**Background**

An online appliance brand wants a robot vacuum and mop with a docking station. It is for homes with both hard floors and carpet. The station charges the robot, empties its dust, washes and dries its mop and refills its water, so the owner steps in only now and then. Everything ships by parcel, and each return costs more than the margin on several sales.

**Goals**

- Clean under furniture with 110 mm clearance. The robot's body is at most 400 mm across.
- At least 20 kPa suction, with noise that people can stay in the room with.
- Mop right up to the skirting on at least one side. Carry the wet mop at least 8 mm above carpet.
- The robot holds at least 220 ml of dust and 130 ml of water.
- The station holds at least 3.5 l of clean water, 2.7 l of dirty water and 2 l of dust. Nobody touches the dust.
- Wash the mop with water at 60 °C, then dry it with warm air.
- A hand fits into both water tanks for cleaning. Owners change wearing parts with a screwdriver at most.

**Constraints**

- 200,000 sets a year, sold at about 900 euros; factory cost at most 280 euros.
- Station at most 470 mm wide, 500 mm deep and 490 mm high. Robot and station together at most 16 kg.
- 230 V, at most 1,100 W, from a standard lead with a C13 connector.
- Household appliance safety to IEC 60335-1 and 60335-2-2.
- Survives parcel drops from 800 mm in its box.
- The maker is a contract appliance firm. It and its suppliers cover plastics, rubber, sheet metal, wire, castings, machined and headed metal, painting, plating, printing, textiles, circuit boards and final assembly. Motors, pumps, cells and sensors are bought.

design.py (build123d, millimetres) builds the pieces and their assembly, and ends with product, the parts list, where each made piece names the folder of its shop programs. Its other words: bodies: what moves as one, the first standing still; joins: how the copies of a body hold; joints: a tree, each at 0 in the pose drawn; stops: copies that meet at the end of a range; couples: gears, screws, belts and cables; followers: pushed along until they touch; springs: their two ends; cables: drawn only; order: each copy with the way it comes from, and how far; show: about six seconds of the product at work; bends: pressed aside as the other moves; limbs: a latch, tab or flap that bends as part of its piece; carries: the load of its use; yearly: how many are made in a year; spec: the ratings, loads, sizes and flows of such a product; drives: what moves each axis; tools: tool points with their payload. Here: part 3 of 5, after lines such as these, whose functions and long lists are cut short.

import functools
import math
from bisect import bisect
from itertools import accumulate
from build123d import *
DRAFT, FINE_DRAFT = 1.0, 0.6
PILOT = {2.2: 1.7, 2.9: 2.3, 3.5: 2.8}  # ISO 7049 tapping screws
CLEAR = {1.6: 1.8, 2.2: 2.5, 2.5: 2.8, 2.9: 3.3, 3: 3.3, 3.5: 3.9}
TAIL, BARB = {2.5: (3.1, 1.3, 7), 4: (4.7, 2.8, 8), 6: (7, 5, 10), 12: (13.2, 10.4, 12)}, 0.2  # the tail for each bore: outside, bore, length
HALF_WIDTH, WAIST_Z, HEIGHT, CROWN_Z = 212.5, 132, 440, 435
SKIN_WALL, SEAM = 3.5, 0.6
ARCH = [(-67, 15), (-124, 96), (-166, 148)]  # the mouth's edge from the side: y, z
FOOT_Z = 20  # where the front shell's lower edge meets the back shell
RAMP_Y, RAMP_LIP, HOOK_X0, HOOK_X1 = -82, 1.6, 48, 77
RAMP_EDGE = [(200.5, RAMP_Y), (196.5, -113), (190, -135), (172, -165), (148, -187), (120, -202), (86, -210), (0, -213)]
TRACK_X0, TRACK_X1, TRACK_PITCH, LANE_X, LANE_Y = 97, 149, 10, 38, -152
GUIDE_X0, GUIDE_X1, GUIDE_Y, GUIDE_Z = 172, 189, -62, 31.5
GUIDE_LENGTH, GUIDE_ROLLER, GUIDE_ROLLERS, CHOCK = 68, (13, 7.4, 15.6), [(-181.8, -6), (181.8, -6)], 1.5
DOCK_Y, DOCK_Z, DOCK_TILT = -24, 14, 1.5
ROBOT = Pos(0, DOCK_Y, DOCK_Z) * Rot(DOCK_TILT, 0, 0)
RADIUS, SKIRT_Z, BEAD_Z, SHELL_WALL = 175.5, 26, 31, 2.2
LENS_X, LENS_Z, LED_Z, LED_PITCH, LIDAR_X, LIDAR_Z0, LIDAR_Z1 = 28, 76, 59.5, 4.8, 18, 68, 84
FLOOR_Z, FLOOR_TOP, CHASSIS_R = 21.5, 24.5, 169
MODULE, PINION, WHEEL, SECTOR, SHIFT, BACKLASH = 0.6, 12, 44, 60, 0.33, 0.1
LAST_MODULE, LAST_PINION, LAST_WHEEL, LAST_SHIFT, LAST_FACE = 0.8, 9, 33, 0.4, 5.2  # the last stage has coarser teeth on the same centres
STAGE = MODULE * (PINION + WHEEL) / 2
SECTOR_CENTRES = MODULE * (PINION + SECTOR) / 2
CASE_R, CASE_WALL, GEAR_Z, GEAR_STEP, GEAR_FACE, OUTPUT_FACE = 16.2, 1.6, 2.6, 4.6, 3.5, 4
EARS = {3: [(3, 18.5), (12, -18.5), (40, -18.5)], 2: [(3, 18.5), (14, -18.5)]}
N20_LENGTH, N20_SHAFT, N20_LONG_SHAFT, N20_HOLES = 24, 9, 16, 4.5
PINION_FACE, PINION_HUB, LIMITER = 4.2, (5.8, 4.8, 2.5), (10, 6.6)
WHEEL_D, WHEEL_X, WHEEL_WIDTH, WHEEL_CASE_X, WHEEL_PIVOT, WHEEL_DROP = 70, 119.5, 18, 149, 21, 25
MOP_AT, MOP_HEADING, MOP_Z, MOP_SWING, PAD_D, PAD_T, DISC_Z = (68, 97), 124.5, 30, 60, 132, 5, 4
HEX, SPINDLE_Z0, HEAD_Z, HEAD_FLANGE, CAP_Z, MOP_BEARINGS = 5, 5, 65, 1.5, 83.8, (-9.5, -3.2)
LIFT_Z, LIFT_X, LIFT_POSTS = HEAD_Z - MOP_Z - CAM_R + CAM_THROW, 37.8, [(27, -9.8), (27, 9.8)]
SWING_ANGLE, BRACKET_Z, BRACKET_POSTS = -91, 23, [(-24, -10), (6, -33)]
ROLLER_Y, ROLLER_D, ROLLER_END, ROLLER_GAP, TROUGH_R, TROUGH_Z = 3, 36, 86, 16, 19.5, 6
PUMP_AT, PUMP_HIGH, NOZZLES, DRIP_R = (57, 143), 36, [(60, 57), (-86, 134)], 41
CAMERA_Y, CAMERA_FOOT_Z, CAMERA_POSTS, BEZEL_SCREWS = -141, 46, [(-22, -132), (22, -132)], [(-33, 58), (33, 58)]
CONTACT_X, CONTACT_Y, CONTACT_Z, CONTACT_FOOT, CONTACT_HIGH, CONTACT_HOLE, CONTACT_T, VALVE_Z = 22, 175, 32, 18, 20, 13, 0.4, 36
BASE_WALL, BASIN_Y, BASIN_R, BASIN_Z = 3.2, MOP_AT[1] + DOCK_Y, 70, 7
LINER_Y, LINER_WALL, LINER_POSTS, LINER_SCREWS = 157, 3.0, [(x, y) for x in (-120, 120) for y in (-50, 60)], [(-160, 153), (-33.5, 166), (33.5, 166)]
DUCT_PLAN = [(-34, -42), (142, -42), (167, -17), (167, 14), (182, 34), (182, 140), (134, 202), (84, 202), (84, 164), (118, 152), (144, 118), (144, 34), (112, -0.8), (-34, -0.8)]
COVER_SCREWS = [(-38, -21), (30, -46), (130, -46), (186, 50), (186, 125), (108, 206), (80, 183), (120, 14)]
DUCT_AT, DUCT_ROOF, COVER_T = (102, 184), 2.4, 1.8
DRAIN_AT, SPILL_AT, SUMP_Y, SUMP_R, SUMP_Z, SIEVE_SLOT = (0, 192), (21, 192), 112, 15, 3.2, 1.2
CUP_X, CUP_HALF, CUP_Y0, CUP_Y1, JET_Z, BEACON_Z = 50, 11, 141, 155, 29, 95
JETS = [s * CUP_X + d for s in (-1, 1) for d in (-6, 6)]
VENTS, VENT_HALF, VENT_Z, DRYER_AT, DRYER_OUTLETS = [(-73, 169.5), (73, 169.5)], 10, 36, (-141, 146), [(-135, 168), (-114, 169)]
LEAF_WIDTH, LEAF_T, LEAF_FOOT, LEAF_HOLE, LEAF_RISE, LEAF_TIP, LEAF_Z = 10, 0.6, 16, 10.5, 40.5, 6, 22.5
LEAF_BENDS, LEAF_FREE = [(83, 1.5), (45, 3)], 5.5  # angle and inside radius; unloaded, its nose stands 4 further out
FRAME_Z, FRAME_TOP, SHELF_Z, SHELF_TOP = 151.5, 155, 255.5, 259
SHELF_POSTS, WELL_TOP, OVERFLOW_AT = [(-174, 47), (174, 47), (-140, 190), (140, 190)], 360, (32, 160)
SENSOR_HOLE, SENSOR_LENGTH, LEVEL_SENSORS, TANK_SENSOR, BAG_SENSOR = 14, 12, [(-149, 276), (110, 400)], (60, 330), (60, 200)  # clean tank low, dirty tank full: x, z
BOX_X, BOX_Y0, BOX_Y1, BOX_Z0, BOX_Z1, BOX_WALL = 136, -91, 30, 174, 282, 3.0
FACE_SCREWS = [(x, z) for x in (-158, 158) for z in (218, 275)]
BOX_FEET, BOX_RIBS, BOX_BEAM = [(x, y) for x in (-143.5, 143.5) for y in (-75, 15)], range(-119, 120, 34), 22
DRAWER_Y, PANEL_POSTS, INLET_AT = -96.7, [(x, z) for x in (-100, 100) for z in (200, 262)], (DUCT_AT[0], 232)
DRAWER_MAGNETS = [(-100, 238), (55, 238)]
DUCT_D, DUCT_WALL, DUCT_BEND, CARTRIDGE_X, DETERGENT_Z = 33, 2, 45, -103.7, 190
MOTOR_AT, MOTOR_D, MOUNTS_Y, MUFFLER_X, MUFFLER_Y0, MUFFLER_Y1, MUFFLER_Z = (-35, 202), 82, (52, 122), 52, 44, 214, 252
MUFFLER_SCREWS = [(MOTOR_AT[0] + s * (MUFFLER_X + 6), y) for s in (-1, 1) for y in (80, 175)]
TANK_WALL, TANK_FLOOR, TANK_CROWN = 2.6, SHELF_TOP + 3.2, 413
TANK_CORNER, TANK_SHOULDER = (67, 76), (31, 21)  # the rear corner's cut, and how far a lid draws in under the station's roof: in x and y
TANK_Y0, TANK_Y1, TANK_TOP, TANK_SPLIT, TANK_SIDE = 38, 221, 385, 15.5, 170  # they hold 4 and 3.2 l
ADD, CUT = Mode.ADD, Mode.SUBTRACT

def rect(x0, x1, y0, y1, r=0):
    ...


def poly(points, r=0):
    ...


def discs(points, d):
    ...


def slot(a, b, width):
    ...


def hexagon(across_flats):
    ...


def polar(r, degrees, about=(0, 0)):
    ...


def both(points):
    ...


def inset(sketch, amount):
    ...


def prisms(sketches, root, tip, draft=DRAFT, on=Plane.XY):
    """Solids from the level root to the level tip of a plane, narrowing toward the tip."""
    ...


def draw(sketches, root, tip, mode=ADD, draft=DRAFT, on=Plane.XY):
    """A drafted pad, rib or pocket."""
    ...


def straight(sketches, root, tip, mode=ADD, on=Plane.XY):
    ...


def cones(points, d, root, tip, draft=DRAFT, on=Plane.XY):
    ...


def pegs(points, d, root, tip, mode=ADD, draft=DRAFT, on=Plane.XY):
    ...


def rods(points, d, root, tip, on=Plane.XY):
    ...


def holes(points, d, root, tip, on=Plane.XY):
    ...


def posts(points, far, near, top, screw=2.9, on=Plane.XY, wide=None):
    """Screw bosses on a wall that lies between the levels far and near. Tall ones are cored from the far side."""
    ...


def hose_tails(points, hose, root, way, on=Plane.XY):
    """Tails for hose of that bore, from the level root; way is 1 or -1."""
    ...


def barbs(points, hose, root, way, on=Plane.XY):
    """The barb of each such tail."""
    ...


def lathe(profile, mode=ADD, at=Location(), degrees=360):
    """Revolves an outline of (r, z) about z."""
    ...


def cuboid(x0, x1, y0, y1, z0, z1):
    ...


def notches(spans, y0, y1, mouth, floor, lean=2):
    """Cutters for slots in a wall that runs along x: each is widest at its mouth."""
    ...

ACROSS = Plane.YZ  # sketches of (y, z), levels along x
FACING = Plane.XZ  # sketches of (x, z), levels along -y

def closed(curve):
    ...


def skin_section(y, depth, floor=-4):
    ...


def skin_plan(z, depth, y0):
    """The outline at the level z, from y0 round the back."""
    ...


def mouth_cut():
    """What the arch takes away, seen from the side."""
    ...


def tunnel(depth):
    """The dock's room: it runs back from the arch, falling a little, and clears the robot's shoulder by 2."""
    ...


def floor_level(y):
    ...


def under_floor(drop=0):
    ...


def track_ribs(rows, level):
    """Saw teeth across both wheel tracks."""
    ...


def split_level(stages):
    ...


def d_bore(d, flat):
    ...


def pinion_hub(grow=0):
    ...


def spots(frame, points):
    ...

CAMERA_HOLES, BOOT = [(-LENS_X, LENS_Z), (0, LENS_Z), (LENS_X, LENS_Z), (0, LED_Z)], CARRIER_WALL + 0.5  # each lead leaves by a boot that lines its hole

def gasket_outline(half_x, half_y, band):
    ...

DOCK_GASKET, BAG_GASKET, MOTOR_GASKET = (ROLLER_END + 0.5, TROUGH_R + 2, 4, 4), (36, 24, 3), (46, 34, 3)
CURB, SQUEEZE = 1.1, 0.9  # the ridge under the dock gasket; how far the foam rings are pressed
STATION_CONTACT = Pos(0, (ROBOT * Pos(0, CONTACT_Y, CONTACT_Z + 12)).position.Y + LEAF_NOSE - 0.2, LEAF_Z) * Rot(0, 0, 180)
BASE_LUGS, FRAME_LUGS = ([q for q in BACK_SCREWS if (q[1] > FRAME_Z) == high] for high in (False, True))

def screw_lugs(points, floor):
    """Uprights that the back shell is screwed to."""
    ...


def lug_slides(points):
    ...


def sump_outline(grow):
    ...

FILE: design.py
def tray_outline(grow):
    """The washboard's plan: under both pads, with a cup under each pair of jets and a tongue over the sump."""
    ends = [rect(x - half - grow, x + half + grow, BASIN_Y, CUP_Y1 + grow) for x, half in ((-CUP_X, CUP_HALF), (0, SUMP_R - 1), (CUP_X, CUP_HALF))]
    return slot((-MOP_AT[0], BASIN_Y), (MOP_AT[0], BASIN_Y), 2 * (BASIN_R - 1 + grow)) + ends


def basin_outline(grow):
    return tray_outline(grow + 1) + sump_outline(grow)


def duct_outline(grow, ears=0):
    outline = inset(poly(DUCT_PLAN, 8), -grow - 0.001)
    return outline + discs(COVER_SCREWS, ears) if ears else outline


def make_base(bored=True):
    with BuildPart() as p:
        sides = lambda d: poly([(-RAMP_EDGE[0][0] + d, RAMP_Y + d), (RAMP_EDGE[0][0] - d, RAMP_Y + d), (204.6 - d, -42), (207 - d, -0.4 - d), (-207 + d, -0.4 - d), (-204.6 + d, -42)])
        back = lambda d: Wire(skin_plan(2, SKIN_WALL + 1 + d, -6).outer_wire())
        taper = lambda wire, z0, z1: Solid.make_loft([wire.moved(Pos(0, 0, z0)), wire.scale(0.996, about=(0, 90, 0)).moved(Pos(0, 0, z1))], True)
        add((prisms(sides(0), 0, 25)[0] + taper(back(0), 0, 25)) & under_floor())
        for s in (-1, 1):  # ledges under the front shell's feet
            ledge = poly([(s * x, y) for x, y in ((200.4, RAMP_Y + 0.3), (204.5, -42), (206.9, -0.5), (203.4, -0.5), (201, -42), (196.9, RAMP_Y + 0.3))])
            add(prisms(ledge, 0, 25)[0] & prisms(poly([(RAMP_Y, 0), (0, 0), (0, FOOT_Z - 0.3), (ARCH[0][0], ARCH[0][1] - 0.3), (RAMP_Y, 12.7)]), -220, 220, 0, ACROSS)[0])
        guides = lambda d: [rect(s * (GUIDE_X0 + d), s * (GUIDE_X1 - d), GUIDE_Y + d, GUIDE_Y + GUIDE_LENGTH - d, 1) for s in (-1, 1)]
        draw(guides(0), 10, GUIDE_Z)
        room = (prisms(sides(BASE_WALL), -1, 25)[0] + taper(back(BASE_WALL), -1, 25)) & under_floor(BASE_WALL)
        ribs = [rect(x - 0.9, x + 0.9, -90, 250) for x in (-160, -120, -83, -45, 45, 83, 120)] + [rect(-210, 210, y - 0.9, y + 0.9) for y in (-62, 30, 110, 170)]
        room = room.cut(*prisms(ribs, 22, -2, FINE_DRAFT)) - prisms(basin_outline(BASE_WALL), 22, BASIN_Z - BASE_WALL)[0] - prisms(sump_outline(BASE_WALL - 0.4), 22, -2)[0]
        room -= prisms(duct_outline(2.6, 6.4), 22, -2, FINE_DRAFT)[0]
        add([*room.solids(), *prisms(guides(2.4), 9, GUIDE_Z - 2.4), *(prisms(duct_outline(0), -1, 22, FINE_DRAFT)[0] & under_floor(DUCT_ROOF)).solids()], mode=CUT)
        straight(duct_outline(3, 8.8), 0, COVER_T, CUT)
        holes(COVER_SCREWS, PILOT[2.2], COVER_T, COVER_T + 7)
        draw(basin_outline(0), 22, BASIN_Z, CUT)
        draw(sump_outline(-0.6), BASIN_Z, SUMP_Z, CUT)
        straight(rect(-30, 30, DOCK_Y + ROLLER_Y - 11, DOCK_Y + ROLLER_Y + 11, 4), 9, 16, CUT)  # the emptying port under the rollers
        add(prisms(Pos(0, DOCK_Y + ROLLER_Y) * gasket_outline(*DOCK_GASKET[:3]), 12, 17, 0)[0] & (under_floor(-CURB) - under_floor(0.5)))
        pegs([DUCT_AT], 30, 17.5, 42)
        pegs([DUCT_AT], 25.6, 13, 42, CUT, FINE_DRAFT)
        add(track_ribs(range(-70, -49, TRACK_PITCH), floor_level), mode=CUT)
        on_floor = lambda points: poly([(DOCK_Y + y, floor_level(DOCK_Y + y) + z) for y, z in points])
        for s in (-1, 1):
            chock = on_floor([(-20, -0.1), (-11.6, CHOCK), (-10.8, CHOCK), (-5.2, -0.1)])  # the wheels drop in behind it: it squares the robot, and holds it on the contacts with 8 N
            straight(chock, s * (WHEEL_X - 14), s * (WHEEL_X + 14), on=ACROSS)
            skid = on_floor([(-54, -0.1), (-22, 3.6), (-20, 3.6), (-19.6, -0.1)])  # lifts the raised pads over the port's gasket
            add([prisms(skid, 0, s * 100, 0, ACROSS)[0] & prisms(rect(s * x - 1.2, s * x + 1.2, -90, 0), 11, 20)[0] for x in (MOP_AT[0] - 14, MOP_AT[0], MOP_AT[0] + 14)])
        posts(GUIDE_ROLLERS, GUIDE_Z - 3, GUIDE_Z, GUIDE_Z + GUIDE_ROLLER[2] + 0.4)
        add(notches([(-HOOK_X1 - 0.4, 0.4 - HOOK_X0), (HOOK_X0 - 0.4, HOOK_X1 + 0.4)], RAMP_Y - 1, RAMP_Y + 8, -1, 2.6), mode=CUT)
        for x, y in LINER_SCREWS:
            posts([(x, y)], floor_level(y) + 1, floor_level(y) - BASE_WALL + 0.2, floor_level(y) - 9)
        for s in (-1, 1):
            x, y, z = (STATION_CONTACT * Pos(s * CONTACT_X, -LEAF_HOLE)).position
            draw(rect(x - 1.1, x + 1.1, y - 7, y + 5.5), floor_level(y) - 1, z)
            posts([(x, y)], floor_level(y) - BASE_WALL - 1, floor_level(y) - 0.2, z, 2.2)
        for x, y in unit_ears("Power supply"):
            posts([(x, y)], floor_level(y) - BASE_WALL - 1, floor_level(y) - 0.2, UNITS["Power supply"][0].position.Z)
        screw_lugs(BASE_LUGS, 19.5)
        if bored:
            add(lug_slides(BASE_LUGS), mode=CUT)
    return p.part


def make_duct_cover():
    with BuildPart() as p:  # it comes off to clear the duct; the suction draws it tight on its land
        straight(duct_outline(2.6, 8), 0, COVER_T)
        holes(COVER_SCREWS, CLEAR[2.2], 0, COVER_T)
        pegs(COVER_SCREWS, 4.6, 0, 1.2, CUT, 45)
    return p.part


def make_guide_roller():
    with BuildPart() as p:  # a pair centres the robot within 0.7
        outer, bore, high = GUIDE_ROLLER
        lathe([(bore / 2 + 0.15, 0), (outer / 2 - 0.15, 0), (outer / 2, high - 1), (outer / 2 - 0.6, high), (bore / 2 - 0.1, high)])
    return p.part


def leaf_corners():
    """(y, z) along the outside of the dock's contact: the foot's end, both bends and the tip."""
    (first, _), (second, _) = LEAF_BENDS
    return [(-LEAF_FOOT, 0), (0, 0), nose := polar(LEAF_RISE, first), polar(LEAF_TIP, first + second, nose)]

def make_dock_contact():
    with BuildPart() as p:  # a leaf spring: the robot presses its nose back by 4, with 2 N
        (first, _), (second, _) = LEAF_BENDS
        turns = [(0, 0), (0, first), (first, second), (first + second, 0)]
        outside = leaf_corners()
        inside = [polar(LEAF_T / math.cos(math.radians(turn / 2)), heading + turn / 2 + 90, q) for q, (heading, turn) in zip(outside, turns)]
        with BuildSketch(ACROSS):
            add(poly(outside + inside[::-1]))
            for (_, radius), a, b in zip(LEAF_BENDS, outside[1:], inside[1:]):
                fillet(vertices().sort_by_distance((*a, 0))[0], radius + LEAF_T)
                fillet(vertices().sort_by_distance((*b, 0))[0], radius)
        extrude(amount=LEAF_WIDTH / 2, both=True)
        holes([(0, -LEAF_HOLE)], CLEAR[2.2], 0, 1)
    return p.part


def make_washboard():
    with BuildPart() as p:  # a tray that lifts out: all wash water leaves through its sieve
        top, wall = BASIN_Z + 2, 1.8
        add(prisms(tray_outline(0), BASIN_Z, 20)[0] & under_floor(0.5))
        draw(tray_outline(0.4 - wall), 20, top, CUT)
        ribs = [Pos(s * MOP_AT[0], BASIN_Y) * Rot(0, 0, 90 + s * (45 * k - 22.5)) * rect(12, 62, -1, 1, 0.9) for s in (-1, 1) for k in range(2, 9)]
        add([rib & under_floor() for rib in prisms(ribs, top, 20)])
        for x in (-CUP_X, CUP_X):  # the jets strike a baffle, and a trough takes their water under the pad, against its face
            add(prisms(rect(x - 4.6, x + 4.6, BASIN_Y + 14, CUP_Y0 + 1, 2), top, 20)[0] & under_floor())
            cup = rect(x - CUP_HALF + 0.3, x + CUP_HALF - 0.3, CUP_Y0, CUP_Y1 - 3) - rect(x - CUP_HALF + 2.3, x + CUP_HALF - 2.3, CUP_Y0 + 2, CUP_Y1)
            draw(cup, top, JET_Z + 4, draft=FINE_DRAFT)
            draw(rect(x - 2.8, x + 2.8, BASIN_Y + 15.8, CUP_Y0 + 4, 1), JET_Z + 5, top, CUT)
        straight([rect(x - SIEVE_SLOT / 2, x + SIEVE_SLOT / 2, y, y + 20) for x in range(-9, 10, 3) for y in (SUMP_Y - 6, SUMP_Y + 17)], BASIN_Z, top, CUT)
    return p.part


SPILL, DRAIN_TOP = (SPILL_AT[0] - DRAIN_AT[0], 0), 27


def drain_barbs():
    return barbs([(0, 0), SPILL], 6, DRAIN_TOP, 1)


def make_drain_pipe(barbed=True):
    with BuildPart() as p:  # a bell of 16 draws the sump empty; beside it, the tank well's overflow runs in
        straight(slot((0, 0), SPILL, 26), 0, 1.8)
        pegs([(0, 0)], 20, 1.8, DRAIN_TOP, draft=FINE_DRAFT)
        pegs([SPILL], 11, 1.8, DRAIN_TOP, draft=FINE_DRAFT)
        add(hose_tails([(0, 0), SPILL], 6, DRAIN_TOP, 1))
        pegs([(0, 0)], 16.5, 0, DRAIN_TOP - 2, CUT, FINE_DRAFT)
        pegs([SPILL], 7.5, 0, DRAIN_TOP - 2, CUT, FINE_DRAFT)
        pegs([(0, 0), SPILL], TAIL[6][1] + 0.25, DRAIN_TOP + TAIL[6][2], DRAIN_TOP - 2, CUT, FINE_DRAFT)
        add(notches([(-6, 6)], -15, 0, -1, 2.8) + notches([(SPILL[0] - 3, SPILL[0] + 3)], -15, 0, -1, 6), mode=CUT)
        if barbed:
            add(drain_barbs())
    return p.part


def liner_ports():
    valve_z = (ROBOT * Pos(0, CONTACT_Y, VALVE_Z)).position.Z
    return [*((x, JET_Z) for x in JETS), (0, round(valve_z, 1))]


def liner_slide():
    return cones(liner_ports(), 6, -(LINER_Y - 6), -300, 0, FACING) + cones([(0, BEACON_Z)], 14, -(LINER_Y - 6), -300, 0, FACING)


def liner_barbs():
    return barbs(VENTS, 12, VENT_Z, 1)


def make_dock_liner(bored=True):
    with BuildPart() as p:
        add(tunnel(SKIN_WALL + 0.3))  # its edge lies beside the shell's in the arch's lip
        pegs(LINER_POSTS, 10, 120, FRAME_Z)
        draw([rect(x - VENT_HALF, x + VENT_HALF, LINER_Y + 1, y + VENT_HALF, 2) for x, y in VENTS], 10, VENT_Z)  # the dryer's air leaves here, under each raised pad
        add(hose_tails(VENTS, 12, VENT_Z, 1))
        pegs([(0, 30)], 17, 120, FRAME_Z)  # props the frame just in front of the motor
        for x, y in LINER_SCREWS:
            draw(slot((x, y), (x * 0.97, y - 8), 8), 10, floor_level(y) + 2.6)
        add(tunnel(SKIN_WALL + 0.3 + LINER_WALL), mode=CUT)
        add(mouth_cut()[0] & cuboid(-230, 230, -200, -55, 0, 200), mode=CUT)
        add(under_floor(), mode=CUT)
        pegs(LINER_POSTS, 6, 120, FRAME_Z - 9.5, CUT)
        pegs([(0, 30)], 11.4, 120, FRAME_Z - LINER_WALL, CUT)
        holes(LINER_POSTS, PILOT[2.9], FRAME_Z - 10, FRAME_Z)
        draw([rect(x - VENT_HALF + 2, x + VENT_HALF - 2, LINER_Y + LINER_WALL, y + VENT_HALF - 2, 1) for x, y in VENTS], 10, VENT_Z - 2, CUT)
        add(notches([(x - VENT_HALF + 2.6, x + VENT_HALF - 2.6) for x, _ in VENTS], LINER_Y - 3, LINER_Y + 6, 15, VENT_Z - 8), mode=CUT)
        pegs(VENTS, TAIL[12][1] + 0.3, VENT_Z - 3, VENT_Z + TAIL[12][2], CUT, FINE_DRAFT)
        holes(LINER_SCREWS, CLEAR[2.9], 0, 25)
        add(notches([(s * CONTACT_X - 5.5, s * CONTACT_X + 5.5) for s in (-1, 1)], LINER_Y - 8, LINER_Y + 6, 15, LEAF_Z + 3), mode=CUT)
        if bored:
            add(liner_slide(), mode=CUT)
            add(liner_barbs())
    return p.part


NOZZLE_FLANGE = 1.6


def nozzle_barbs():
    return barbs([(0, 0)], 4, NOZZLE_FLANGE, 1)


def make_nozzle(barbed=True):
    with BuildPart() as p:
        lathe([(0, -14), (1.8, -14), (2.2, -13.4), (2.3, -7), (2.95, -3), (2.95, 0), (5, 0), (5, NOZZLE_FLANGE), (0, NOZZLE_FLANGE)])
        add(hose_tails([(0, 0)], 4, NOZZLE_FLANGE, 1))
        pegs([(0, 0)], 2.3, NOZZLE_FLANGE + TAIL[4][2], -14, CUT, FINE_DRAFT)
        if barbed:
            add(nozzle_barbs())
    return p.part


DUCT_Z, SLEEVE_LENGTH = 26, 12


def make_duct_sleeve():
    with BuildPart() as p:  # stretched over a spigot of 30, and squeezed in the duct's end
        r = DUCT_D / 2
        lathe([(14.6, -1.8), (r + DUCT_WALL, -1.8), (r + DUCT_WALL, 0), (r + 0.25, 0), (r + 0.15, SLEEVE_LENGTH - 1), (r - 0.5, SLEEVE_LENGTH), (14.35, SLEEVE_LENGTH)])
    return p.part


def duct_half(side):
    with BuildPart() as p:
        (x, y), z = DUCT_AT, INLET_AT[1]
        with BuildLine(ACROSS.offset(x)) as path:
            FilletPolyline((y, DUCT_Z), (y, z), (BOX_Y1 + BOX_WALL + 2, z), radius=DUCT_BEND)
        with BuildSketch(Plane.XY.offset(DUCT_Z)):
            with Locations(DUCT_AT):
                Circle(DUCT_D / 2 + DUCT_WALL)
                Circle(DUCT_D / 2, mode=CUT)
            add(rect(x, x - side * 30, y - 30, y + 30), mode=CUT)
        sweep(path=path.line)
    return p.part


def make_left_duct_half():
    return duct_half(1)


def make_right_duct_half():
    return duct_half(-1)


# Bought units: place, half lengths in x and y, height, and where their hose tails stand on the +y end. Each has an ear at either end in y.
UNIT_Z = FRAME_TOP + 7
UNITS = {
    "Power supply": (Pos(-88, 198, 48) * Rot(0, 0, 90), (17, 50), 42, ()),
    "Water heater": (Pos(43, 86, UNIT_Z), (14, 38), 34, (-7, 7)),
    "Wash pump": (Pos(77, 76, UNIT_Z), (15, 28), 32, (-7, 7)),
    "Waste pump": (Pos(146, 82, UNIT_Z), (18, 32), 38, (-9, 9)),
    "Detergent pump": (Pos(181, 88, UNIT_Z), (11, 20), 24, (-5, 5)),
    "Diverter valve": (Pos(110, 66, UNIT_Z), (14, 18), 36, (-9, 0, 9)),
    "Dryer": (Pos(*DRYER_AT, UNIT_Z) * Rot(0, 0, 90), (32, 42), 46, ()),
}
SIDE_BOARD_X, SIDE_BOARD, SIDE_POSTS = 172, (-20, 20, -68, 36), [(0, -63), (0, 31)]
HOOD_SCREWS, HOOD_TOP, LEAD_WAY = [(164, -76), (188, 44)], 210, (-121, -97, 192, 214)
STATION_PLUGS = {name: (15, y) for name, y in {"Power supply": 30, "contacts": 20, "beacon": 11, "Dryer": 3, "Diverter valve": -5, "Wash pump": -13, "Waste pump": -23, "Detergent pump": -33, "Water heater": -42, "relays": -54}.items()} | {"sensors": (-15, 26)}
MAINS_PLUGS = {"relays": (-16, 22), **{name: (12.2, 22 - 16.5 * k) for k, name in enumerate(("Mains inlet", "Power supply", "Dryer", "Water heater"))}, "Suction motor": (12.2, -55.5)}


def unit_ears(name):
    place, (_, half), *_ = UNITS[name]
    return spots(place, [(0, -half - 5), (0, half + 5)])


def make_frame(bored=True):
    with BuildPart() as p:
        outline = skin_plan(FRAME_Z, SKIN_WALL + 1.8, -86).outer_wire()
        ring = lambda f, z: outline.scale(f, about=(0, 80, 0)).moved(Pos(0, 0, z))
        add(Solid.make_loft([ring(0.993, FRAME_Z), ring(0.995, FRAME_Z + 10)], True))
        add(Solid.make_loft([ring(0.978, FRAME_TOP), ring(0.98, FRAME_Z + 10)], True), mode=CUT)
        holes(LINER_POSTS, CLEAR[2.9], FRAME_Z, FRAME_TOP)
        posts(SHELF_POSTS, FRAME_Z, FRAME_TOP, SHELF_Z, 3.5, wide=12)
        for x, y in BOX_FEET:
            posts([(x, y)], FRAME_Z, FRAME_TOP, box_foot(y)[0] - 0.03)
        posts([q for name in list(UNITS)[1:] for q in unit_ears(name)] + both([(SIDE_BOARD_X, y) for _, y in SIDE_POSTS]) + MUFFLER_SCREWS + HOOD_SCREWS, FRAME_Z, FRAME_TOP, UNIT_Z)
        x0, x1, y0, y1 = LEAD_WAY
        kerbs = lambda d: [slot(*DRYER_OUTLETS, 17 + 2 * d), rect(x0 - d, x1 + d, y0 - d, y1 + d, 3 + d)]  # keep spilt water off the supply and the leads below
        draw(kerbs(2), FRAME_TOP, UNIT_Z - 0.5)
        draw(kerbs(0), FRAME_Z, UNIT_Z, CUT)
        draw(rect(MOTOR_AT[0] - 45.5, MOTOR_AT[0] + 45.5, 189.8, 210.4, 2), FRAME_TOP, UNIT_Z - 0.5)
        draw(rect(MOTOR_AT[0] - 43.6, MOTOR_AT[0] + 43.6, 191.6, 208.6), UNIT_Z, FRAME_TOP, CUT)
        holes([DUCT_AT], DUCT_D + 2 * DUCT_WALL + 1, FRAME_Z, FRAME_TOP)
        straight([rect(MOTOR_AT[0] + x - 3, MOTOR_AT[0] + x + 3, 192, 208, 2) for x in range(-40, 41, 10)], FRAME_Z, FRAME_TOP, CUT)  # exhaust
        straight(rect(21, 78, 165, 204, 5), FRAME_Z, FRAME_TOP, CUT)  # the hoses pass here, and the tray drains
        straight([rect(MOTOR_AT[0] - 40, MOTOR_AT[0] + 40, y + d, y + d + 2) for y in MOUNTS_Y for d in (-2.1, 12.1)], FRAME_TOP, FRAME_TOP + 3)
        screw_lugs(FRAME_LUGS, FRAME_TOP)
        if bored:
            add(lug_slides(FRAME_LUGS), mode=CUT)
    return p.part


def make_mains_cover():
    with BuildPart() as p:
        x0, x1, y0, y1 = SIDE_BOARD
        plan = lambda d: Pos(SIDE_BOARD_X, 0) * rect(x0 - d, x1 + d, y0 - d, y1 + d, d + 0.8)
        draw(plan(2.5), UNIT_Z, HOOD_TOP, draft=1.5)
        straight([slot((x, y), (x, y - math.copysign(6, y)), 8) for x, y in HOOD_SCREWS], UNIT_Z, UNIT_Z + 2)
        draw(plan(0.7), UNIT_Z, HOOD_TOP - 1.8, CUT, 1.5)
        add(notches([(SIDE_BOARD_X + x0 + 1.5, SIDE_BOARD_X - 2)], y1 - 1, y1 + 4, UNIT_Z - 1, HOOD_TOP - 4, DRAFT), mode=CUT)  # the leads
        holes(HOOD_SCREWS, CLEAR[2.9], UNIT_Z, UNIT_Z + 2)
    return p.part


def box_foot(y):
    """Underside and top of the dust box's feet, which narrow toward the back."""
    lean = (y - BOX_Y0 - 1) * math.tan(math.radians(0.5))
    return BOX_Z0 - 4 + lean, BOX_Z0 + 1 - lean


def box_slide():
    return cones(BOX_FEET, CLEAR[2.9], BOX_Z0 + 1.2, 0, 0)


def box_outline(inward=0):
    return rect(-BOX_X + inward, BOX_X - inward, BOX_Z0 + inward, BOX_Z1 - inward, 3.5 - inward)


GASKET_LAND = Pos(0, BOX_Y0 - 0.7, (BOX_Z0 + BOX_Z1) / 2) * Rot(-FINE_DRAFT, 0, 0) * Rot(90, 0, 0)  # leans as the drawer's flange does


def make_dust_box(bored=True):
    with BuildPart() as p:
        draw(box_outline(-BOX_WALL), -BOX_Y0, -BOX_Y1 - BOX_WALL, draft=FINE_DRAFT, on=FACING)
        beams = rect(-BOX_X - 4, BOX_X + 4, BOX_Z0 - BOX_BEAM, BOX_Z1 + BOX_BEAM, 8)  # with the ribs, they keep roof and floor within 1.5 at 20 kPa
        straight(rect(-165, 165, BOX_Z0 - 4, BOX_Z1 + 6, 8) + beams, -BOX_Y0, -BOX_Y0 - 3, on=FACING)
        ribs = [rect(x - 1.7, x + 1.7, *span) for x in BOX_RIBS for span in ((BOX_Z0 - 12, BOX_Z0 + 1), (BOX_Z1 - 2, BOX_Z1 + 15))]
        draw(ribs, -BOX_Y0 - 1, -BOX_Y1, draft=0.5, on=FACING)
        for x, y in BOX_FEET[1::2]:
            draw(rect(math.copysign(BOX_X - 4, x), x + math.copysign(5.5, x), BOX_Z0 - 4, BOX_Z0 + 1), -BOX_Y0 - 1, -y - 7, draft=0.5, on=FACING)
        for at, d, deep in ((INLET_AT, 30, 16), (MOTOR_AT, 41, MOUNTS_Y[0] - BOX_Y1 - BOX_WALL - MOTOR_GASKET[2] + SQUEEZE)):
            pegs([at], d, -BOX_Y1, -BOX_Y1 - BOX_WALL - deep, on=FACING)
        land = prisms(rect(-BOX_X - 4.5, BOX_X + 4.5, BOX_Z0 - 3.8, BOX_Z1 + 4.5, 4), -BOX_Y0, 2 - BOX_Y0, 0, FACING)[0]
        add((land & cuboid(-200, 200, -90, 90, -5, 0).moved(GASKET_LAND)) - prisms(box_outline(), -BOX_Y0, 2 - BOX_Y0, 0, FACING)[0])
        draw(box_outline(), -BOX_Y0, -BOX_Y1, CUT, FINE_DRAFT, FACING)
        holes(DRAWER_MAGNETS, 10.15, -BOX_Y1, -BOX_Y1 - 1.5, FACING)
        pegs([INLET_AT], 25.6, -BOX_Y1 + 1, -60, CUT, on=FACING)
        pegs([MOTOR_AT], 36, -MOUNTS_Y[0], -BOX_Y1 - BOX_WALL, CUT, on=FACING)
        grille = [Pos(*MOTOR_AT) * (discs([(0, 0)], 34) & rect(x - 2.1, x + 2.1, -20, 20)) for x in range(-12, 13, 6)]  # keeps fingers from the fan
        straight(grille, -BOX_Y1, -BOX_Y1 - BOX_WALL, CUT, FACING)
        holes([BAG_SENSOR], SENSOR_HOLE, -BOX_Y1, -BOX_Y1 - BOX_WALL, FACING)
        holes(FACE_SCREWS, CLEAR[2.9], -BOX_Y0, -BOX_Y0 - 3, FACING)
        holes([(CARTRIDGE_X, DETERGENT_Z)], 6, -BOX_Y1, -BOX_Y1 - BOX_WALL, FACING)
        if bored:
            add(box_slide(), mode=CUT)
    return p.part


DRAWER_LEAN = 0.5  # what the draft takes from the drawer's back at the inlet's height
DRAWER_X, DRAWER_Z0, DRAWER_Z1, DRAWER_BACK = BOX_X - 4, BOX_Z0 + 1.4, BOX_Z1 - 4, BOX_Y1 - BAG_GASKET[2] + SQUEEZE + DRAWER_LEAN
DRAWER_WALL = 2.6
DRAWER_FLOOR = DRAWER_Z0 + DRAWER_WALL


def drawer_pegs():
    return [a - b for a, b in zip(cones(PANEL_POSTS, 10.5, -DRAWER_Y, 4 - DRAWER_Y, DRAFT, FACING), cones(PANEL_POSTS, 7.2, 4 - DRAWER_Y, -DRAWER_Y, DRAFT, FACING))]


def drawer_slides():
    face = prisms(rect(-150, 150, 160, 300), -DRAWER_Y, 160, 0, FACING)[0].cut(*drawer_pegs())
    ports = [cones([at], d, -DRAWER_BACK + 8, -90, 0, FACING)[0] for at, d in ((INLET_AT, 26), (MOTOR_AT, 36), ((CARTRIDGE_X, DETERGENT_Z), 9), (BAG_SENSOR, SENSOR_HOLE), *((q, 10.15) for q in DRAWER_MAGNETS))]
    return [([face], "-Y"), (ports, "+Y")]


def make_drawer(bored=True):
    with BuildPart() as p:
        draw(rect(-DRAWER_X, DRAWER_X, DRAWER_Y - 9, DRAWER_BACK, 6), DRAWER_Z1, DRAWER_Z0, draft=FINE_DRAFT)
        for edge in (BOX_Z1 + 3.5, BOX_Z0 - 3.5):  # the flange that bears on the gasket
            draw(rect(-BOX_X - 4, BOX_X + 4, DRAWER_Y - 2, DRAWER_Y + DRAWER_WALL + 0.1), DRAWER_Z1, edge, draft=FINE_DRAFT)
        straight([poly([(s * (BOX_X - 2), BOX_Z0 - 4), (s * (BOX_X + 5), BOX_Z0 - 4), (s * (BOX_X + 5), BOX_Z0 + 3)]) for s in (-1, 1)], -DRAWER_Y + 3, -DRAWER_Y - 5, CUT, FACING)
        draw([rect(a, b, DRAWER_Y + DRAWER_WALL + 0.1, DRAWER_BACK - DRAWER_WALL, 4) for a, b in ((DRAWER_WALL - DRAWER_X, -78), (-76.4, DRAWER_X - DRAWER_WALL))], DRAWER_Z1, DRAWER_FLOOR, CUT, FINE_DRAFT)
        draw([rect(x - 1.3, x + 1.3, DRAWER_BACK - 7.4, DRAWER_BACK - 1.5) for x in range(-62, 40, 18)], DRAWER_FLOOR, DRAWER_FLOOR + 76, draft=FINE_DRAFT)  # keep the bag off the motor's port
        if bored:
            add([solid for slide, _ in drawer_slides() for solid in slide], mode=CUT)
    return p.part


def muffler_outline(inward=0):
    return rect(MOTOR_AT[0] - MUFFLER_X + inward, MOTOR_AT[0] + MUFFLER_X - inward, MUFFLER_Y0 + inward, MUFFLER_Y1 - inward, 6 - inward)


def make_muffler():
    with BuildPart() as p:
        x = MOTOR_AT[0]
        draw(muffler_outline(), FRAME_TOP, MUFFLER_Z)
        for qx, qy in MUFFLER_SCREWS:
            straight(slot((qx, qy), (x + math.copysign(MUFFLER_X - 3, qx - x), qy), 8), UNIT_Z, UNIT_Z + 2.5)
        draw(muffler_outline(2.4), FRAME_TOP, MUFFLER_Z - 2.4, CUT)
        baffles = [rect(x + s * 60, x - s * 22, y, y + 3.2) for s, y in ((-1, 152), (1, 169), (-1, 186))]
        add([baffle & prisms(muffler_outline(1), FRAME_TOP, MUFFLER_Z)[0] for baffle in prisms(baffles, MUFFLER_Z - 1, FRAME_TOP, FINE_DRAFT)])
        add(notches([(x - 23, x + 23)], MUFFLER_Y0 - 1, MUFFLER_Y0 + 6, FRAME_TOP - 1, MOTOR_AT[1] + 21), mode=CUT)
        draw(rect(x + MUFFLER_X - 5, x + MUFFLER_X + 2, 94, 106), FRAME_TOP, FRAME_TOP + 12, CUT, 3)  # the motor's lead
        holes(MUFFLER_SCREWS, CLEAR[2.9], UNIT_Z, UNIT_Z + 2.5)
    return p.part


def make_motor_mount():
    with BuildPart() as p:
        low, high, half = FRAME_TOP - MOTOR_AT[1], MUFFLER_Z - 2.4 - MOTOR_AT[1], MUFFLER_X - 2.4
        lean = (high - low) * math.tan(math.radians(DRAFT))
        straight(poly([(-half, low), (half, low), (half - lean, high), (-half + lean, high)], 3), 0, 12)
        holes([(0, 0)], 0.98 * MOTOR_D, 0, 12)
        pegs([(sx * 37.5, sy * 37) for sx in (-1, 1) for sy in (-1, 1)], 14, 12, 0, CUT, 2)  # cooling air
    return p.part


def tank_plan(side, inward=0, shoulder=(0, 0)):
    """The clean tank (side -1) and the dirty one (side 1) share the room under the lid."""
    edge, x, y = TANK_SPLIT + side * 2, TANK_SIDE - shoulder[0], TANK_Y1 - shoulder[1]
    cut_x, cut_y = (v * (1 - shoulder[0] / TANK_SIDE) for v in TANK_CORNER)
    return inset(poly([(edge, TANK_Y0), (side * x, TANK_Y0), (side * x, y - cut_y), (side * (x - cut_x), y), (edge, y)], 20), inward + 0.001)


TANK_PORT = {-1: (-104, 176), 1: (146, 138)}
TANK_CAP, HATCH, PORT_HOSE = {-1: (-72, 84), 1: (77, 84)}, (55, 32, 16), {-1: 4, 1: 6}  # a hand goes in by the hatch
HANDLE_Y, HANDLE_X, HANDLE_Z, VALVE_GROOVE = 140, 42, 421, -7.5
GRIP_Y, GRIP_Z, HATCH_Z = 122, HANDLE_Z - 26, TANK_CROWN + 1.5  # the hand's hollow under the handle, which is open to the back; the hatch's rim


def shelf_tails():
    """The tanks' two ports and the overflow: place, hose, and the level from which the tail hangs."""
    return [*((TANK_PORT[side], PORT_HOSE[side], SHELF_Z - 9) for side in (-1, 1)), (OVERFLOW_AT, 6, SHELF_Z)]


def shelf_barbs():
    return [ring for at, hose, root in shelf_tails() for ring in barbs([at], hose, root, -1)]


def shelf_slide():
    return cones([*LEVEL_SENSORS, TANK_SENSOR], SENSOR_HOLE, -TANK_Y0, 0, 0, FACING)


def make_tank_shelf(bored=True):
    with BuildPart() as p:
        outline = skin_plan(WELL_TOP, SKIN_WALL + 1.5, TANK_Y0 - 5.4).outer_wire()
        ring = lambda f, z: outline.scale(f, about=(0, 130, 0)).moved(Pos(0, 0, z))
        add(Solid.make_loft([ring(0.988, SHELF_Z), ring(1, WELL_TOP)], True))
        hollow = lambda f, z: inset(Face(outline), 3).outer_wire().scale(f, about=(0, 130, 0)).moved(Pos(0, 0, z))
        add(Solid.make_loft([hollow(0.988, SHELF_TOP), hollow(1, WELL_TOP)], True), mode=CUT)
        front = TANK_Y0 - 5.4  # this wall goes on up to the roof, and shuts the tanks' bay off from the electrics
        roof = Solid.extrude(Face(closed(skin_section(front + 3, SKIN_WALL + 1.2, WELL_TOP - 20))).moved(Pos(0, -5, 0)), (0, 7, 0))
        half = min(v.X for v in outline.vertices() if abs(v.Y - front) < 0.01 and v.X > 0) - 0.3
        add(prisms(rect(-half, half, front, front + 3), WELL_TOP, HEIGHT, 0.5)[0] & roof)
        pegs(SHELF_POSTS, 11.6, SHELF_TOP, SHELF_TOP + 18)  # collars keep water from the screw holes
        pegs(SHELF_POSTS, 8, SHELF_TOP + 18, SHELF_TOP, CUT, FINE_DRAFT)
        draw(rect(TANK_SPLIT - 1.4, TANK_SPLIT + 1.4, TANK_Y0 + 10, TANK_Y1 - 10), SHELF_TOP, SHELF_TOP + 16)
        holes(SHELF_POSTS, CLEAR[3.5], SHELF_Z, SHELF_TOP)
        pegs(list(TANK_PORT.values()), 17.4, SHELF_Z, SHELF_Z - 9)
        for at, hose, root in shelf_tails():
            add(hose_tails([at], hose, root, -1))
            pegs([at], TAIL[hose][1] + 0.25, root - TAIL[hose][2], SHELF_TOP, CUT, FINE_DRAFT)
        pegs(list(TANK_PORT.values()), 12.5, SHELF_TOP, SHELF_Z - 7, CUT, FINE_DRAFT)  # squeezes a 9 x 2 O-ring by 20%
        pegs(list(TANK_PORT.values()), 14.5, SHELF_TOP, SHELF_TOP - 2, CUT, 30)
        if bored:
            add(shelf_slide(), mode=CUT)
            add(shelf_barbs())
    return p.part


def station_tank(side):
    with BuildPart() as p:
        floor = TANK_FLOOR
        draw(tank_plan(side), TANK_TOP, floor, draft=FINE_DRAFT)
        straight([rect(side * 60, side * 62.4, 70, 180), rect(side * 120, side * 122.4, 70, 170)], floor, SHELF_TOP)
        draw(tank_plan(side, TANK_WALL), TANK_TOP, floor + TANK_WALL, CUT, FINE_DRAFT)
        straight(tank_plan(side, 1.25), TANK_TOP, TANK_TOP - 1.5, CUT)
        holes([TANK_PORT[side]], 9.1, floor, floor + TANK_WALL)
    return p.part


def handle_window(side):
    x = TANK_CAP[side][0]
    outline = poly([(x + s * u, z) for s, way in ((1, 1), (-1, -1)) for u, z in ((HANDLE_X - 4.6, GRIP_Z), (HANDLE_X - 4.6, HANDLE_Z - 7), (HANDLE_X - 8, HANDLE_Z - 6.2))[::way]])
    return prisms(outline, -GRIP_Y, -300, -FINE_DRAFT, FACING)


def hatch_outline(grow):
    x, y, r = (v + grow for v in HATCH)
    return rect(-x, x, -y, y, r)


def tank_dome(side, inward, rim):
    """A tank's lid, or the room in it: upright to the level rim, then drawn in to the crown."""
    rings = [tank_plan(side, inward).outer_wire().moved(Pos(0, 0, rim)), tank_plan(side, inward + 0.5, TANK_SHOULDER).outer_wire().moved(Pos(0, 0, TANK_CROWN - inward))]
    return prisms(tank_plan(side, inward), TANK_TOP, rim, 0)[0] + Solid.make_loft(rings, True)


def station_tank_lid(side, window):
    with BuildPart() as p:
        x = TANK_CAP[side][0]
        add(tank_dome(side, 0, TANK_TOP + 2.5))
        grip = prisms(rect(x - HANDLE_X + 1.5, x + HANDLE_X - 1.5, GRIP_Y - TANK_WALL - 0.2, 300, 2), TANK_CROWN, GRIP_Z - 3.2)[0]
        add(tank_dome(side, TANK_WALL, TANK_TOP + 1.2) - grip, mode=CUT)
        outline = poly([(x + s * u, z) for s, way in ((1, 1), (-1, -1)) for u, z in ((HANDLE_X, TANK_CROWN), (HANDLE_X - 1, HANDLE_Z - 5), (HANDLE_X - 7, HANDLE_Z))[::way]])
        add(prisms(outline, -HANDLE_Y - 8, 0, 0, FACING)[0] & prisms(rect(-200, 200, HANDLE_Y - 7, HANDLE_Y + 7), TANK_CROWN, HEIGHT)[0])  # carrying handle
        straight(tank_plan(side, 1.3) - tank_plan(side, TANK_WALL - 0.15), TANK_TOP, TANK_TOP - 1.5)  # the tongue of the welded joint
        draw(Pos(*TANK_CAP[side]) * hatch_outline(2.4), TANK_CROWN, HATCH_Z)
        draw(Pos(*TANK_CAP[side]) * hatch_outline(0), HATCH_Z, TANK_TOP, CUT, FINE_DRAFT)
        if window:
            add(handle_window(side), mode=CUT)
    return p.part


def make_clean_tank():
    return station_tank(-1)


def make_dirty_tank():
    return station_tank(1)


def make_clean_tank_lid(window=True):
    return station_tank_lid(-1, window)


def make_dirty_tank_lid(window=True):
    return station_tank_lid(1, window)


def make_tank_cap():
    with BuildPart() as p:
        straight(hatch_outline(4) + rect(-12, 12, -HATCH[1] - 12, 0, 5), 0, 2.4)  # with a tab to peel it off
        draw(hatch_outline(0.35) - hatch_outline(-2.6), 0, -5, draft=2)
        holes([(0, 0)], 1.5, 0, 2.4)  # vent
    return p.part


def make_control_board():
    with BuildPart() as p:
        straight(rect(*SIDE_BOARD), 0, 1.6)
        holes(SIDE_POSTS, 3.2, 0, 1.6)
    return p.part


def make_mains_board():
    return make_control_board()


# ---------------------------------------------------------------- bought parts, to their outer sizes


def pan_screw(d, length, head_d, head_h, point):
    with BuildPart() as p:
        tip = [(0, -length), (0.1 * d, -length), (d / 2, -length + 0.8 * d)] if point else [(0, -length), (d / 2, -length)]
        lathe([*tip, (d / 2, 0), (head_d / 2, 0), (head_d / 2, 0.58 * head_h), (0.33 * head_d, head_h), (0, head_h)])
        straight(rect(-0.42 * d, 0.42 * d, -0.1 * d, 0.1 * d) + rect(-0.1 * d, 0.1 * d, -0.42 * d, 0.42 * d), head_h, 0.4 * head_h, CUT)
    return p.part


def make_tapping_screw(d, length):
    return pan_screw(d, length, 1.9 * d, 0.83 * d, True)


def make_machine_screw(d, length):
    return pan_screw(d, length, *{3: (5.6, 2.4), 2.5: (5, 2.1)}[d], False)


def make_cover_screw():
    with BuildPart() as p:  # ISO 7050; z = 0 is the top of its head
        lathe([(0, -6.5), (0.2, -6.5), (1.1, -4.9), (1.1, -1.1), (1.9, -0.3), (1.9, 0), (0, 0)])
        straight(rect(-0.9, 0.9, -0.22, 0.22) + rect(-0.22, 0.22, -0.9, 0.9), 0, -0.9, CUT)
    return p.part


def make_cap_screw():
    with BuildPart() as p:
        lathe([(0, -4), (0.8, -4), (0.8, 0), (1.5, 0), (1.5, 1.6), (0, 1.6)])
        straight(hexagon(1.5), 1.6, 0.7, CUT)
    return p.part


def make_pin(d, length):
    with BuildPart() as p:
        lathe([(0, 0), (0.4 * d, 0), (d / 2, 0.1 * d), (d / 2, length - 0.1 * d), (0.4 * d, length), (0, length)])
    return p.part


def make_ring(inner, outer, high):
    with BuildPart() as p:
        lathe([(inner / 2, 0), (outer / 2, 0), (outer / 2, high), (inner / 2, high)])
    return p.part


def make_can_motor(d, length, boss, spacing, screw, shaft, back=False):
    """Its face is z = 0 and its can lies behind; with back, it is screwed on by its far end."""
    with BuildPart() as p:
        lathe([(shaft / 2 + 0.03, 1.4), (boss / 2, 1.4), (boss / 2, 0), (d / 2 - 0.6, 0), (d / 2, -0.6), (d / 2, -length + 0.5), (d / 2 - 0.5, -length), (0, -length), (0, -length + 3), (shaft / 2 + 0.03, -length + 3)])
        holes([(0, -spacing / 2), (0, spacing / 2)], screw, *((-length, -length + 4) if back else (0, -4)))
    return p.part


def make_rotor(d, inside, outside):
    with BuildPart() as p:
        rods([(0, 0)], d, -inside, outside)
    return p.part


def make_gear_motor():
    with BuildPart() as p:  # N20
        straight(rect(-6, 6, -5, 5), 0, -9)
        straight(discs([(0, 0)], 12.02) & rect(-6, 6, -5, 5), -9, -N20_LENGTH)
        rods([(0, 0)], 4, 0, 0.7)
        holes([(0, 0)], 3.06, -6, 0.7)
        holes([(-N20_HOLES, 0), (N20_HOLES, 0)], 1.6, 0, -2.5)
    return p.part


def make_gear_motor_shaft(length=N20_SHAFT):
    with BuildPart() as p:
        rods([(0, 0)], 3, -5.95, length - 7.5)
        straight(d_bore(3, 2.5), length - 7.5, length)
    return p.part


def make_torque_limiter():
    with BuildPart() as p:
        rods([(0, 0)], LIMITER[0], 0, LIMITER[1])
        straight(pinion_hub(-0.04), 0, PINION_HUB[2], CUT)
        straight(d_bore(3.06, 2.56), 0, LIMITER[1], CUT)
    return p.part


def make_block(x, y, z, r):
    with BuildPart() as p:
        straight(rect(-x / 2, x / 2, -y / 2, y / 2, r), 0, z)
    return p.part


def make_camera():
    with BuildPart() as p:  # z runs forward from the carrier
        straight(rect(-8, 8, -8, 8, 1), 0, 5)
        rods([(0, 0)], 6.8, 0, -BOOT)
        lathe([(0, 5), (6, 5), (6, 15.6), (5.5, 16.6), (4.2, 16.6), (4.2, 15.6), (0, 15.6)])
    return p.part


def make_lens():
    with BuildPart() as p:
        with BuildSketch(Plane.XZ):
            with BuildLine():
                ThreePointArc((4.2, 16.4), (2.3, 17.7), (0, 18.2))
                Polyline((0, 18.2), (0, 15.6), (4.2, 15.6), (4.2, 16.4))
            make_face()
        revolve(axis=Axis.Z)
    return p.part


def make_lidar():
    with BuildPart() as p:
        straight(poly([(-LIDAR_X, CAMERA_Y), (-LIDAR_X, -160), (-7, -164.4), (7, -164.4), (LIDAR_X, -160), (LIDAR_X, CAMERA_Y)]), LIDAR_Z0, LIDAR_Z1)
        add(prisms(rect(-LIDAR_X, LIDAR_X, LIDAR_Z0, LIDAR_Z1, 2), 130, 170, 0, FACING), mode=Mode.INTERSECT)
        rods([(0, LENS_Z)], 6.8, -CAMERA_Y, -CAMERA_Y - BOOT, FACING)
    return p.part


def make_light_bar():
    with BuildPart() as p:
        straight(rect(-15.7, 15.7, -4.4, 4.4, 1.4), 0, 18)
        rods([(0, 0)], 6.8, 0, -BOOT)
    return p.part


def make_speaker():
    with BuildPart() as p:
        lathe([(0, -6), (7, -6), (7, -3.5), (14, -2.5), (14, 0), (12, 0), (5, -1.5), (0, -1)])
    return p.part


def make_refill_valve():
    with BuildPart() as p:  # z runs back; its socket grips the station's spout, and its floor is the robot's stop in the dock
        socket = [(4.6, RADIUS), (2, RADIUS - 2.6), (2, RADIUS - 5.4), (1, RADIUS - 5.4)]
        lathe([(0, 151), (3, 151), (3, 156), (5, 156), (5, 157.9), (4, 157.9), (4, 161.1), (6, 161.1), (6, RADIUS), *socket, (1, 152.4), (0, 152.4)])
        rods([(0, 153.4)], TAIL[2.5][0], 1.2, 10, ACROSS)
        add(barbs([(0, 153.4)], 2.5, 3, 1, ACROSS))
        holes([(0, 153.4)], 1.6, 0, 10, ACROSS)
    return p.part


def make_tank_valve():
    with BuildPart() as p:  # z = 0 is the tank's underside; the groove takes a 9 x 2 O-ring
        groove = [(6, VALVE_GROOVE - 1.3), (4.6, VALVE_GROOVE - 1.3), (4.6, VALVE_GROOVE + 1.3), (6, VALVE_GROOVE + 1.3)]
        lathe([(3, -12), (5.4, -12), (6, -11), *groove, (6, -1.6), (8, -1.6), (8, 0), (4.5, 0), (4.5, TANK_WALL), (3, TANK_WALL)])
    return p.part


def make_o_ring(bore, cord):
    with BuildPart() as p:
        Torus((bore + cord) / 2, cord / 2)
    return p.part


def make_dosing_pump():
    with BuildPart() as p:
        rods([(0, 0)], 16, 0, PUMP_HIGH)
        add([solid for shape in (hose_tails, barbs) for solid in shape([(-3.5, 0), (3.5, 0)], 2.5, PUMP_HIGH, 1)])
    return p.part


def unit_hose(name):
    return 6 if name == "Waste pump" else 4


def make_unit(name):
    with BuildPart() as p:
        _, (x, y), high, tails = UNITS[name]
        straight(slot((0, -y - 5), (0, y + 5), 9), 0, 2)
        if tails:
            straight(rect(-x, x, 0, y - 8, 3), 0, high)
            rods([(0, high / 2)], min(2 * x - 3, high), 0, y, FACING)
            ends, hose = [(tail, high - 7) for tail in tails], unit_hose(name)
            add(hose_tails(ends, hose, 8 - y, -1, FACING) + barbs(ends, hose, 8 - y, -1, FACING))
        else:
            straight(rect(-x, x, -y, y, 14 if name == "Dryer" else 3), 0, high)
        if name == "Dryer":
            outlets = spots(UNITS[name][0].inverse(), DRYER_OUTLETS)
            add(hose_tails(outlets, 12, 0, -1) + barbs(outlets, 12, 0, -1))
            holes(outlets, TAIL[12][1], -TAIL[12][2], 8)
            holes([(0, 0)], 44, high - 4, high)
        holes([(0, -y - 5), (0, y + 5)], CLEAR[2.9], 0, 2)
    return p.part


def make_detergent_cartridge():
    with BuildPart() as p:
        straight(rect(CARTRIDGE_X - 23.5, CARTRIDGE_X + 23.5, DRAWER_Y + 6, DRAWER_BACK - 4.2, 8), DRAWER_FLOOR, DRAWER_FLOOR + 96)
        holes([(CARTRIDGE_X, DETERGENT_Z)], 4.6, -DRAWER_BACK, 12 - DRAWER_BACK, FACING)
    return p.part


def make_suction_motor():
    with BuildPart() as p:
        r = MOTOR_D / 2
        lathe([(17, 0), (r - 1, 0), (r, 1), (r, 30), (32, 34), (32, 64), (r, 68), (r, 84), (24, 88), (24, 94), (0, 94), (0, 14), (17, 14)])
        holes([polar(10.5, 90 * k) for k in range(4)], 11, 14, 94)  # the air flows through it
    return p.part


def make_mains_inlet():
    with BuildPart() as p:  # IEC 60320 C14
        straight(rect(-15.5, 15.5, -12, 12, 2), 0, 2)
        straight(rect(-13.5, 13.5, -10, 10, 2), 0, -17)
        straight([poly([(s * 13.4, -SKIN_WALL - 0.1), (s * 14.1, -SKIN_WALL - 0.1), (s * 13.4, -10)]) for s in (-1, 1)], -4, 4, on=FACING)  # its barbs
        straight(poly([(-12, -8), (12, -8), (12, 3), (7, 8), (-7, 8), (-12, 3)], 1), 2, -13, CUT)
        straight([rect(x - 1, x + 1, y - 2, y + 2) for x, y in ((-7, -2), (7, -2), (0, 2))], -13, -1)
    return p.part

def make_dust_bag():
    with BuildPart() as p:
        straight(rect(-73, DRAWER_X - 4.5, DRAWER_Y + 4.2, DRAWER_BACK - 7.5, 10), DRAWER_FLOOR, DRAWER_Z1 - 1)
        rods([INLET_AT], 25.8, -DRAWER_BACK + 8, DRAWER_LEAN - DRAWER_BACK, FACING)
        straight(rect(-72, DRAWER_X - 5.5, DRAWER_Y + 5.2, DRAWER_BACK - 8.5, 9), DRAWER_FLOOR + 1, DRAWER_Z1 - 2, CUT)
        holes([INLET_AT], 23, -DRAWER_BACK + 9, -DRAWER_BACK, FACING)
    return p.part


# ---------------------------------------------------------------- where each copy stands, and how it is joined, moved and put in

PLACES, BODIES = {}, {"station": []}
JOINS, JOINTS, COUPLES, FOLLOWERS, STOPS, SPRINGS, DRIVES, BENDS = [], [], [], [], [], [], [], []
UP, DOWN, FRONT, BACK = (0, 0, 1), (0, 0, -1), (0, -1, 0), (0, 1, 0)
FLIP, TO_BACK, TO_FRONT, TO_LEFT = Rot(180, 0, 0), Rot(-90, 0, 0), Rot(90, 0, 0), ACROSS.location
STATION = Location()
TRAVEL, RAISED = 400, dict.fromkeys(("left mop cam", "right mop cam", "roller lift"), 180)


def point(frame, *xyz):
    return [round(v, 3) for v in (frame * Pos(*xyz)).position]


def way(frame, xyz):
    return [round(v, 6) for v in (frame * Pos(*xyz)).position - frame.position]


def copy(piece, place, body):
    PLACES.setdefault(piece, []).append(place)
    BODIES.setdefault(body, []).append(name := f"{piece}-{len(PLACES[piece])}")
    return name


def copies(piece, shape):
    return [place * shape for place in PLACES[piece]]


def put(names, frame=STATION, side=UP, travel=40):
    return {"put": names if isinstance(names, list) else [names], "from": way(frame, side), "travel": travel}


def group(name, steps, frame, side=UP, travel=90):
    return [{"group": name, "steps": steps}, put("@" + name, frame, side, travel)]


def screws(piece, frame, points, z, body, down=False):
    """Screws whose heads bear at the level z of a frame, and their step."""
    return put([copy(piece, frame * Pos(x, y, z) * (FLIP if down else Location()), body) for x, y in points], frame, DOWN if down else UP, 16)


def joint(name, kind, on, moves, frame, at=(0, 0, 0), axis=UP, **more):
    JOINTS.append({"name": name, "type": kind, "on": on, "moves": moves, "at": point(frame, *at), "axis": way(frame, axis), **more})


def join(how, first, *others):
    JOINS.extend([first, other, how] for other in others)


def bearing(size, frame, z, fixed, turning, housing, shaft):
    outer, inner = (copy(f"Bearing {size} {ring}", frame * Pos(0, 0, z), body) for ring, body in (("outer ring", fixed), ("inner ring", turning)))
    join("glue", outer, housing), join("press", inner, shaft)  # retaining compound takes up the scatter of a moulded seat
    return [outer, inner]


def gear_drive(name, frame, body, case_piece, lid_piece, motor_piece, shaft_piece, stages=3, sense=1, **rating):
    """A motor and its spur stages in a case on that body. Gives the steps, the case, the lid and the turning output."""
    top, out, axis = split_level(stages), frame * Pos(stages * STAGE, 0, 0), (0, 0, sense)
    case, lid, face = copy(case_piece, frame, body), copy(lid_piece, frame, body), frame * Pos(0, 0, top + CASE_WALL) * FLIP
    motor, rotor = copy(motor_piece, face, body), copy(motor_piece + " shaft", face, f"{name} rotor")
    pinion = copy("Motor pinion", frame * Pos(0, 0, top - GEAR_STEP - 0.2), f"{name} rotor")
    join("press", pinion, rotor)
    joint(f"{name} rotor", "hinge", body, f"{name} rotor", frame, (0, 0, top), axis)
    spacing, screw = (17, "Motor screw") if stages == 3 else (14, "Roller motor screw")
    lid_steps = [put(lid, frame), put([motor, rotor], frame), screws(screw, frame, [(0, -spacing / 2), (0, spacing / 2)], top, body, True), put(pinion, frame, DOWN)]
    driver, turn, clusters, pins = (f"{name} rotor", pinion), 0, [], []
    for k in range(1, stages + 1):
        small, large, stage = (LAST_PINION, LAST_WHEEL, name) if k == stages else (PINION, WHEEL, f"{name} gear {k}")
        turn = (180 * (1 - large % 2) - turn * small) / large
        if k < stages:
            gear = copy("Last cluster gear" if k == stages - 1 else "Cluster gear", frame * Pos(k * STAGE, 0, GEAR_Z + (stages - 1 - k) * GEAR_STEP) * Rot(0, 0, turn), stage)
            pins.append(copy("Gear pin" if stages == 3 else "Short gear pin", frame * Pos(k * STAGE, 0, 1), body))
            clusters.append(gear), join("press", pins[-1], case)
        else:
            gear = copy("Output gear" if shaft_piece else "Mop gear", out * Pos(0, 0, GEAR_Z) * Rot(0, 0, turn), stage)
        joint(stage, "hinge", body, stage, frame, (k * STAGE, 0, GEAR_Z), axis)
        COUPLES.append({"follows": driver[0], "drive": stage, "ratio": -large / small, "between": [driver[1], gear]})
        driver = (stage, gear)
    steps = [put(case, frame), put(pins, frame)]
    if shaft_piece:
        output = copy(shaft_piece, out, name)
        join("press", gear, output)
        if stages == 3:
            low, high = ([copy("Bush", out * Pos(0, 0, z), body)] for z in (-2.6, top - 5))
            join("press", low[0], case), join("press", high[0], lid)
        else:
            low, high = bearing(685, out, -2.6, body, name, case, output), bearing(685, out, top, body, name, lid, output)
        lid_steps.append(put(high, frame, DOWN))
        steps += [put(low, frame), *group(f"{name} shaft", [put(output, frame), put(gear, frame, DOWN)], frame)]
    else:
        output = gear
        steps += [*(put(bearing(688, out, z, body, name, case, gear), frame, side) for z, side in zip(MOP_BEARINGS, (DOWN, UP))), put(gear, frame)]
    steps += [*(put(gear, frame) for gear in clusters[::-1]), *group(f"{name} lid", lid_steps, frame), screws("Lid screw", frame, EARS[stages], top + CASE_WALL, body)]
    DRIVES.append({"joint": name, "by": [motor, rotor], "brake": False, **rating})
    return steps, case, lid, output, turn


def gear_motor(name, frame, body, kind, piece, turn, along, **limits):
    """An N20 gear motor with a cam or torque limiter on its shaft."""
    motor, shaft = copy(kind, frame, body), copy(f"{kind} shaft", frame * Rot(0, 0, turn), name)
    wheel = copy(piece, frame * Rot(0, 0, turn) * Pos(0, 0, along), name)
    join("glue", wheel, shaft)  # the flat takes the torque, retaining compound the play
    joint(name, "hinge", body, name, frame, **limits)
    return motor, shaft, wheel


def cam_lift(name, frame, axis_z, body, along, stop, sense):
    """Its bridge holds the motor to 0.1 Nm and reads its current: a rise after the full run tells that the cam is at its stop, an earlier one that it is jammed."""
    face = frame * Pos(LIFT_X, 0, axis_z) * TO_LEFT
    motor, shaft, cam = gear_motor(name, face, body, "Gear motor", "Lift cam", 0, along, axis=sense, range=[0, 180])
    STOPS.extend({"joint": name, "at": at, "between": [cam, stop]} for at in (0, 180))
    DRIVES.append({"joint": name, "by": [motor, shaft], "rated": 0.08, "peak": 0.1, "speed": 300, "brake": False})
    return group(name, [put([motor, shaft], face), put(cam, face)], frame), cam


def swing(name, frame, lid, degrees):
    """The bracket and gear motor that swing an arm. Pushed with 8 N, the arm slips on the limiter and folds away; the home sensor then finds it again."""
    joint(name, "hinge", "robot", name, frame, (0, 0, 10), range=[0, degrees])
    face = frame * Pos(*polar(SECTOR_CENTRES, SWING_ANGLE), BRACKET_Z + 2.5) * Rot(0, 0, SWING_ANGLE + 90) * FLIP
    off = round(SWING_ANGLE * SECTOR / 360) * 360 / SECTOR - SWING_ANGLE
    bracket, turn, start = copy("Arm bracket", frame, "robot"), 90 + 180 / PINION + off * SECTOR / PINION, N20_LONG_SHAFT - LIMITER[1]
    motor, shaft, limiter = gear_motor(f"{name} pinion", face, "robot", "Swing motor", "Torque limiter", turn, start)
    pinion = copy("Swing pinion", face * Rot(0, 0, turn) * Pos(0, 0, start - PINION_FACE), f"{name} pinion")
    join("press", pinion, limiter)
    COUPLES.append({"follows": f"{name} pinion", "drive": name, "ratio": SECTOR / PINION, "between": [pinion, lid]})
    DRIVES.append({"joint": name, "by": [motor, shaft], "rated": 0.35, "peak": 0.4, "speed": 60, "brake": False})
    steps = [put(bracket, frame), put([motor, shaft], frame), screws("Gear motor screw", face, [(-N20_HOLES, 0), (N20_HOLES, 0)], 2.1, "robot")]
    return [*group(f"{name} bracket", steps, frame), put(pinion, face), put(limiter, face)]


def sensors(points, z, holder, piece="Optical sensor", frame=ROBOT):
    names = [copy(piece, frame * Pos(x, y, z), "robot") for x, y in points]
    join("snap", holder, *names)
    return put(names, ROBOT)


def sleeved(piece, at):
    part, sleeve = (copy(name, ROBOT * Pos(*at, FLOOR_TOP), "robot") for name in (piece, "Rubber sleeve"))
    join("press", sleeve, part, "Chassis-1")
    return [put(sleeve, ROBOT), put(part, ROBOT)]
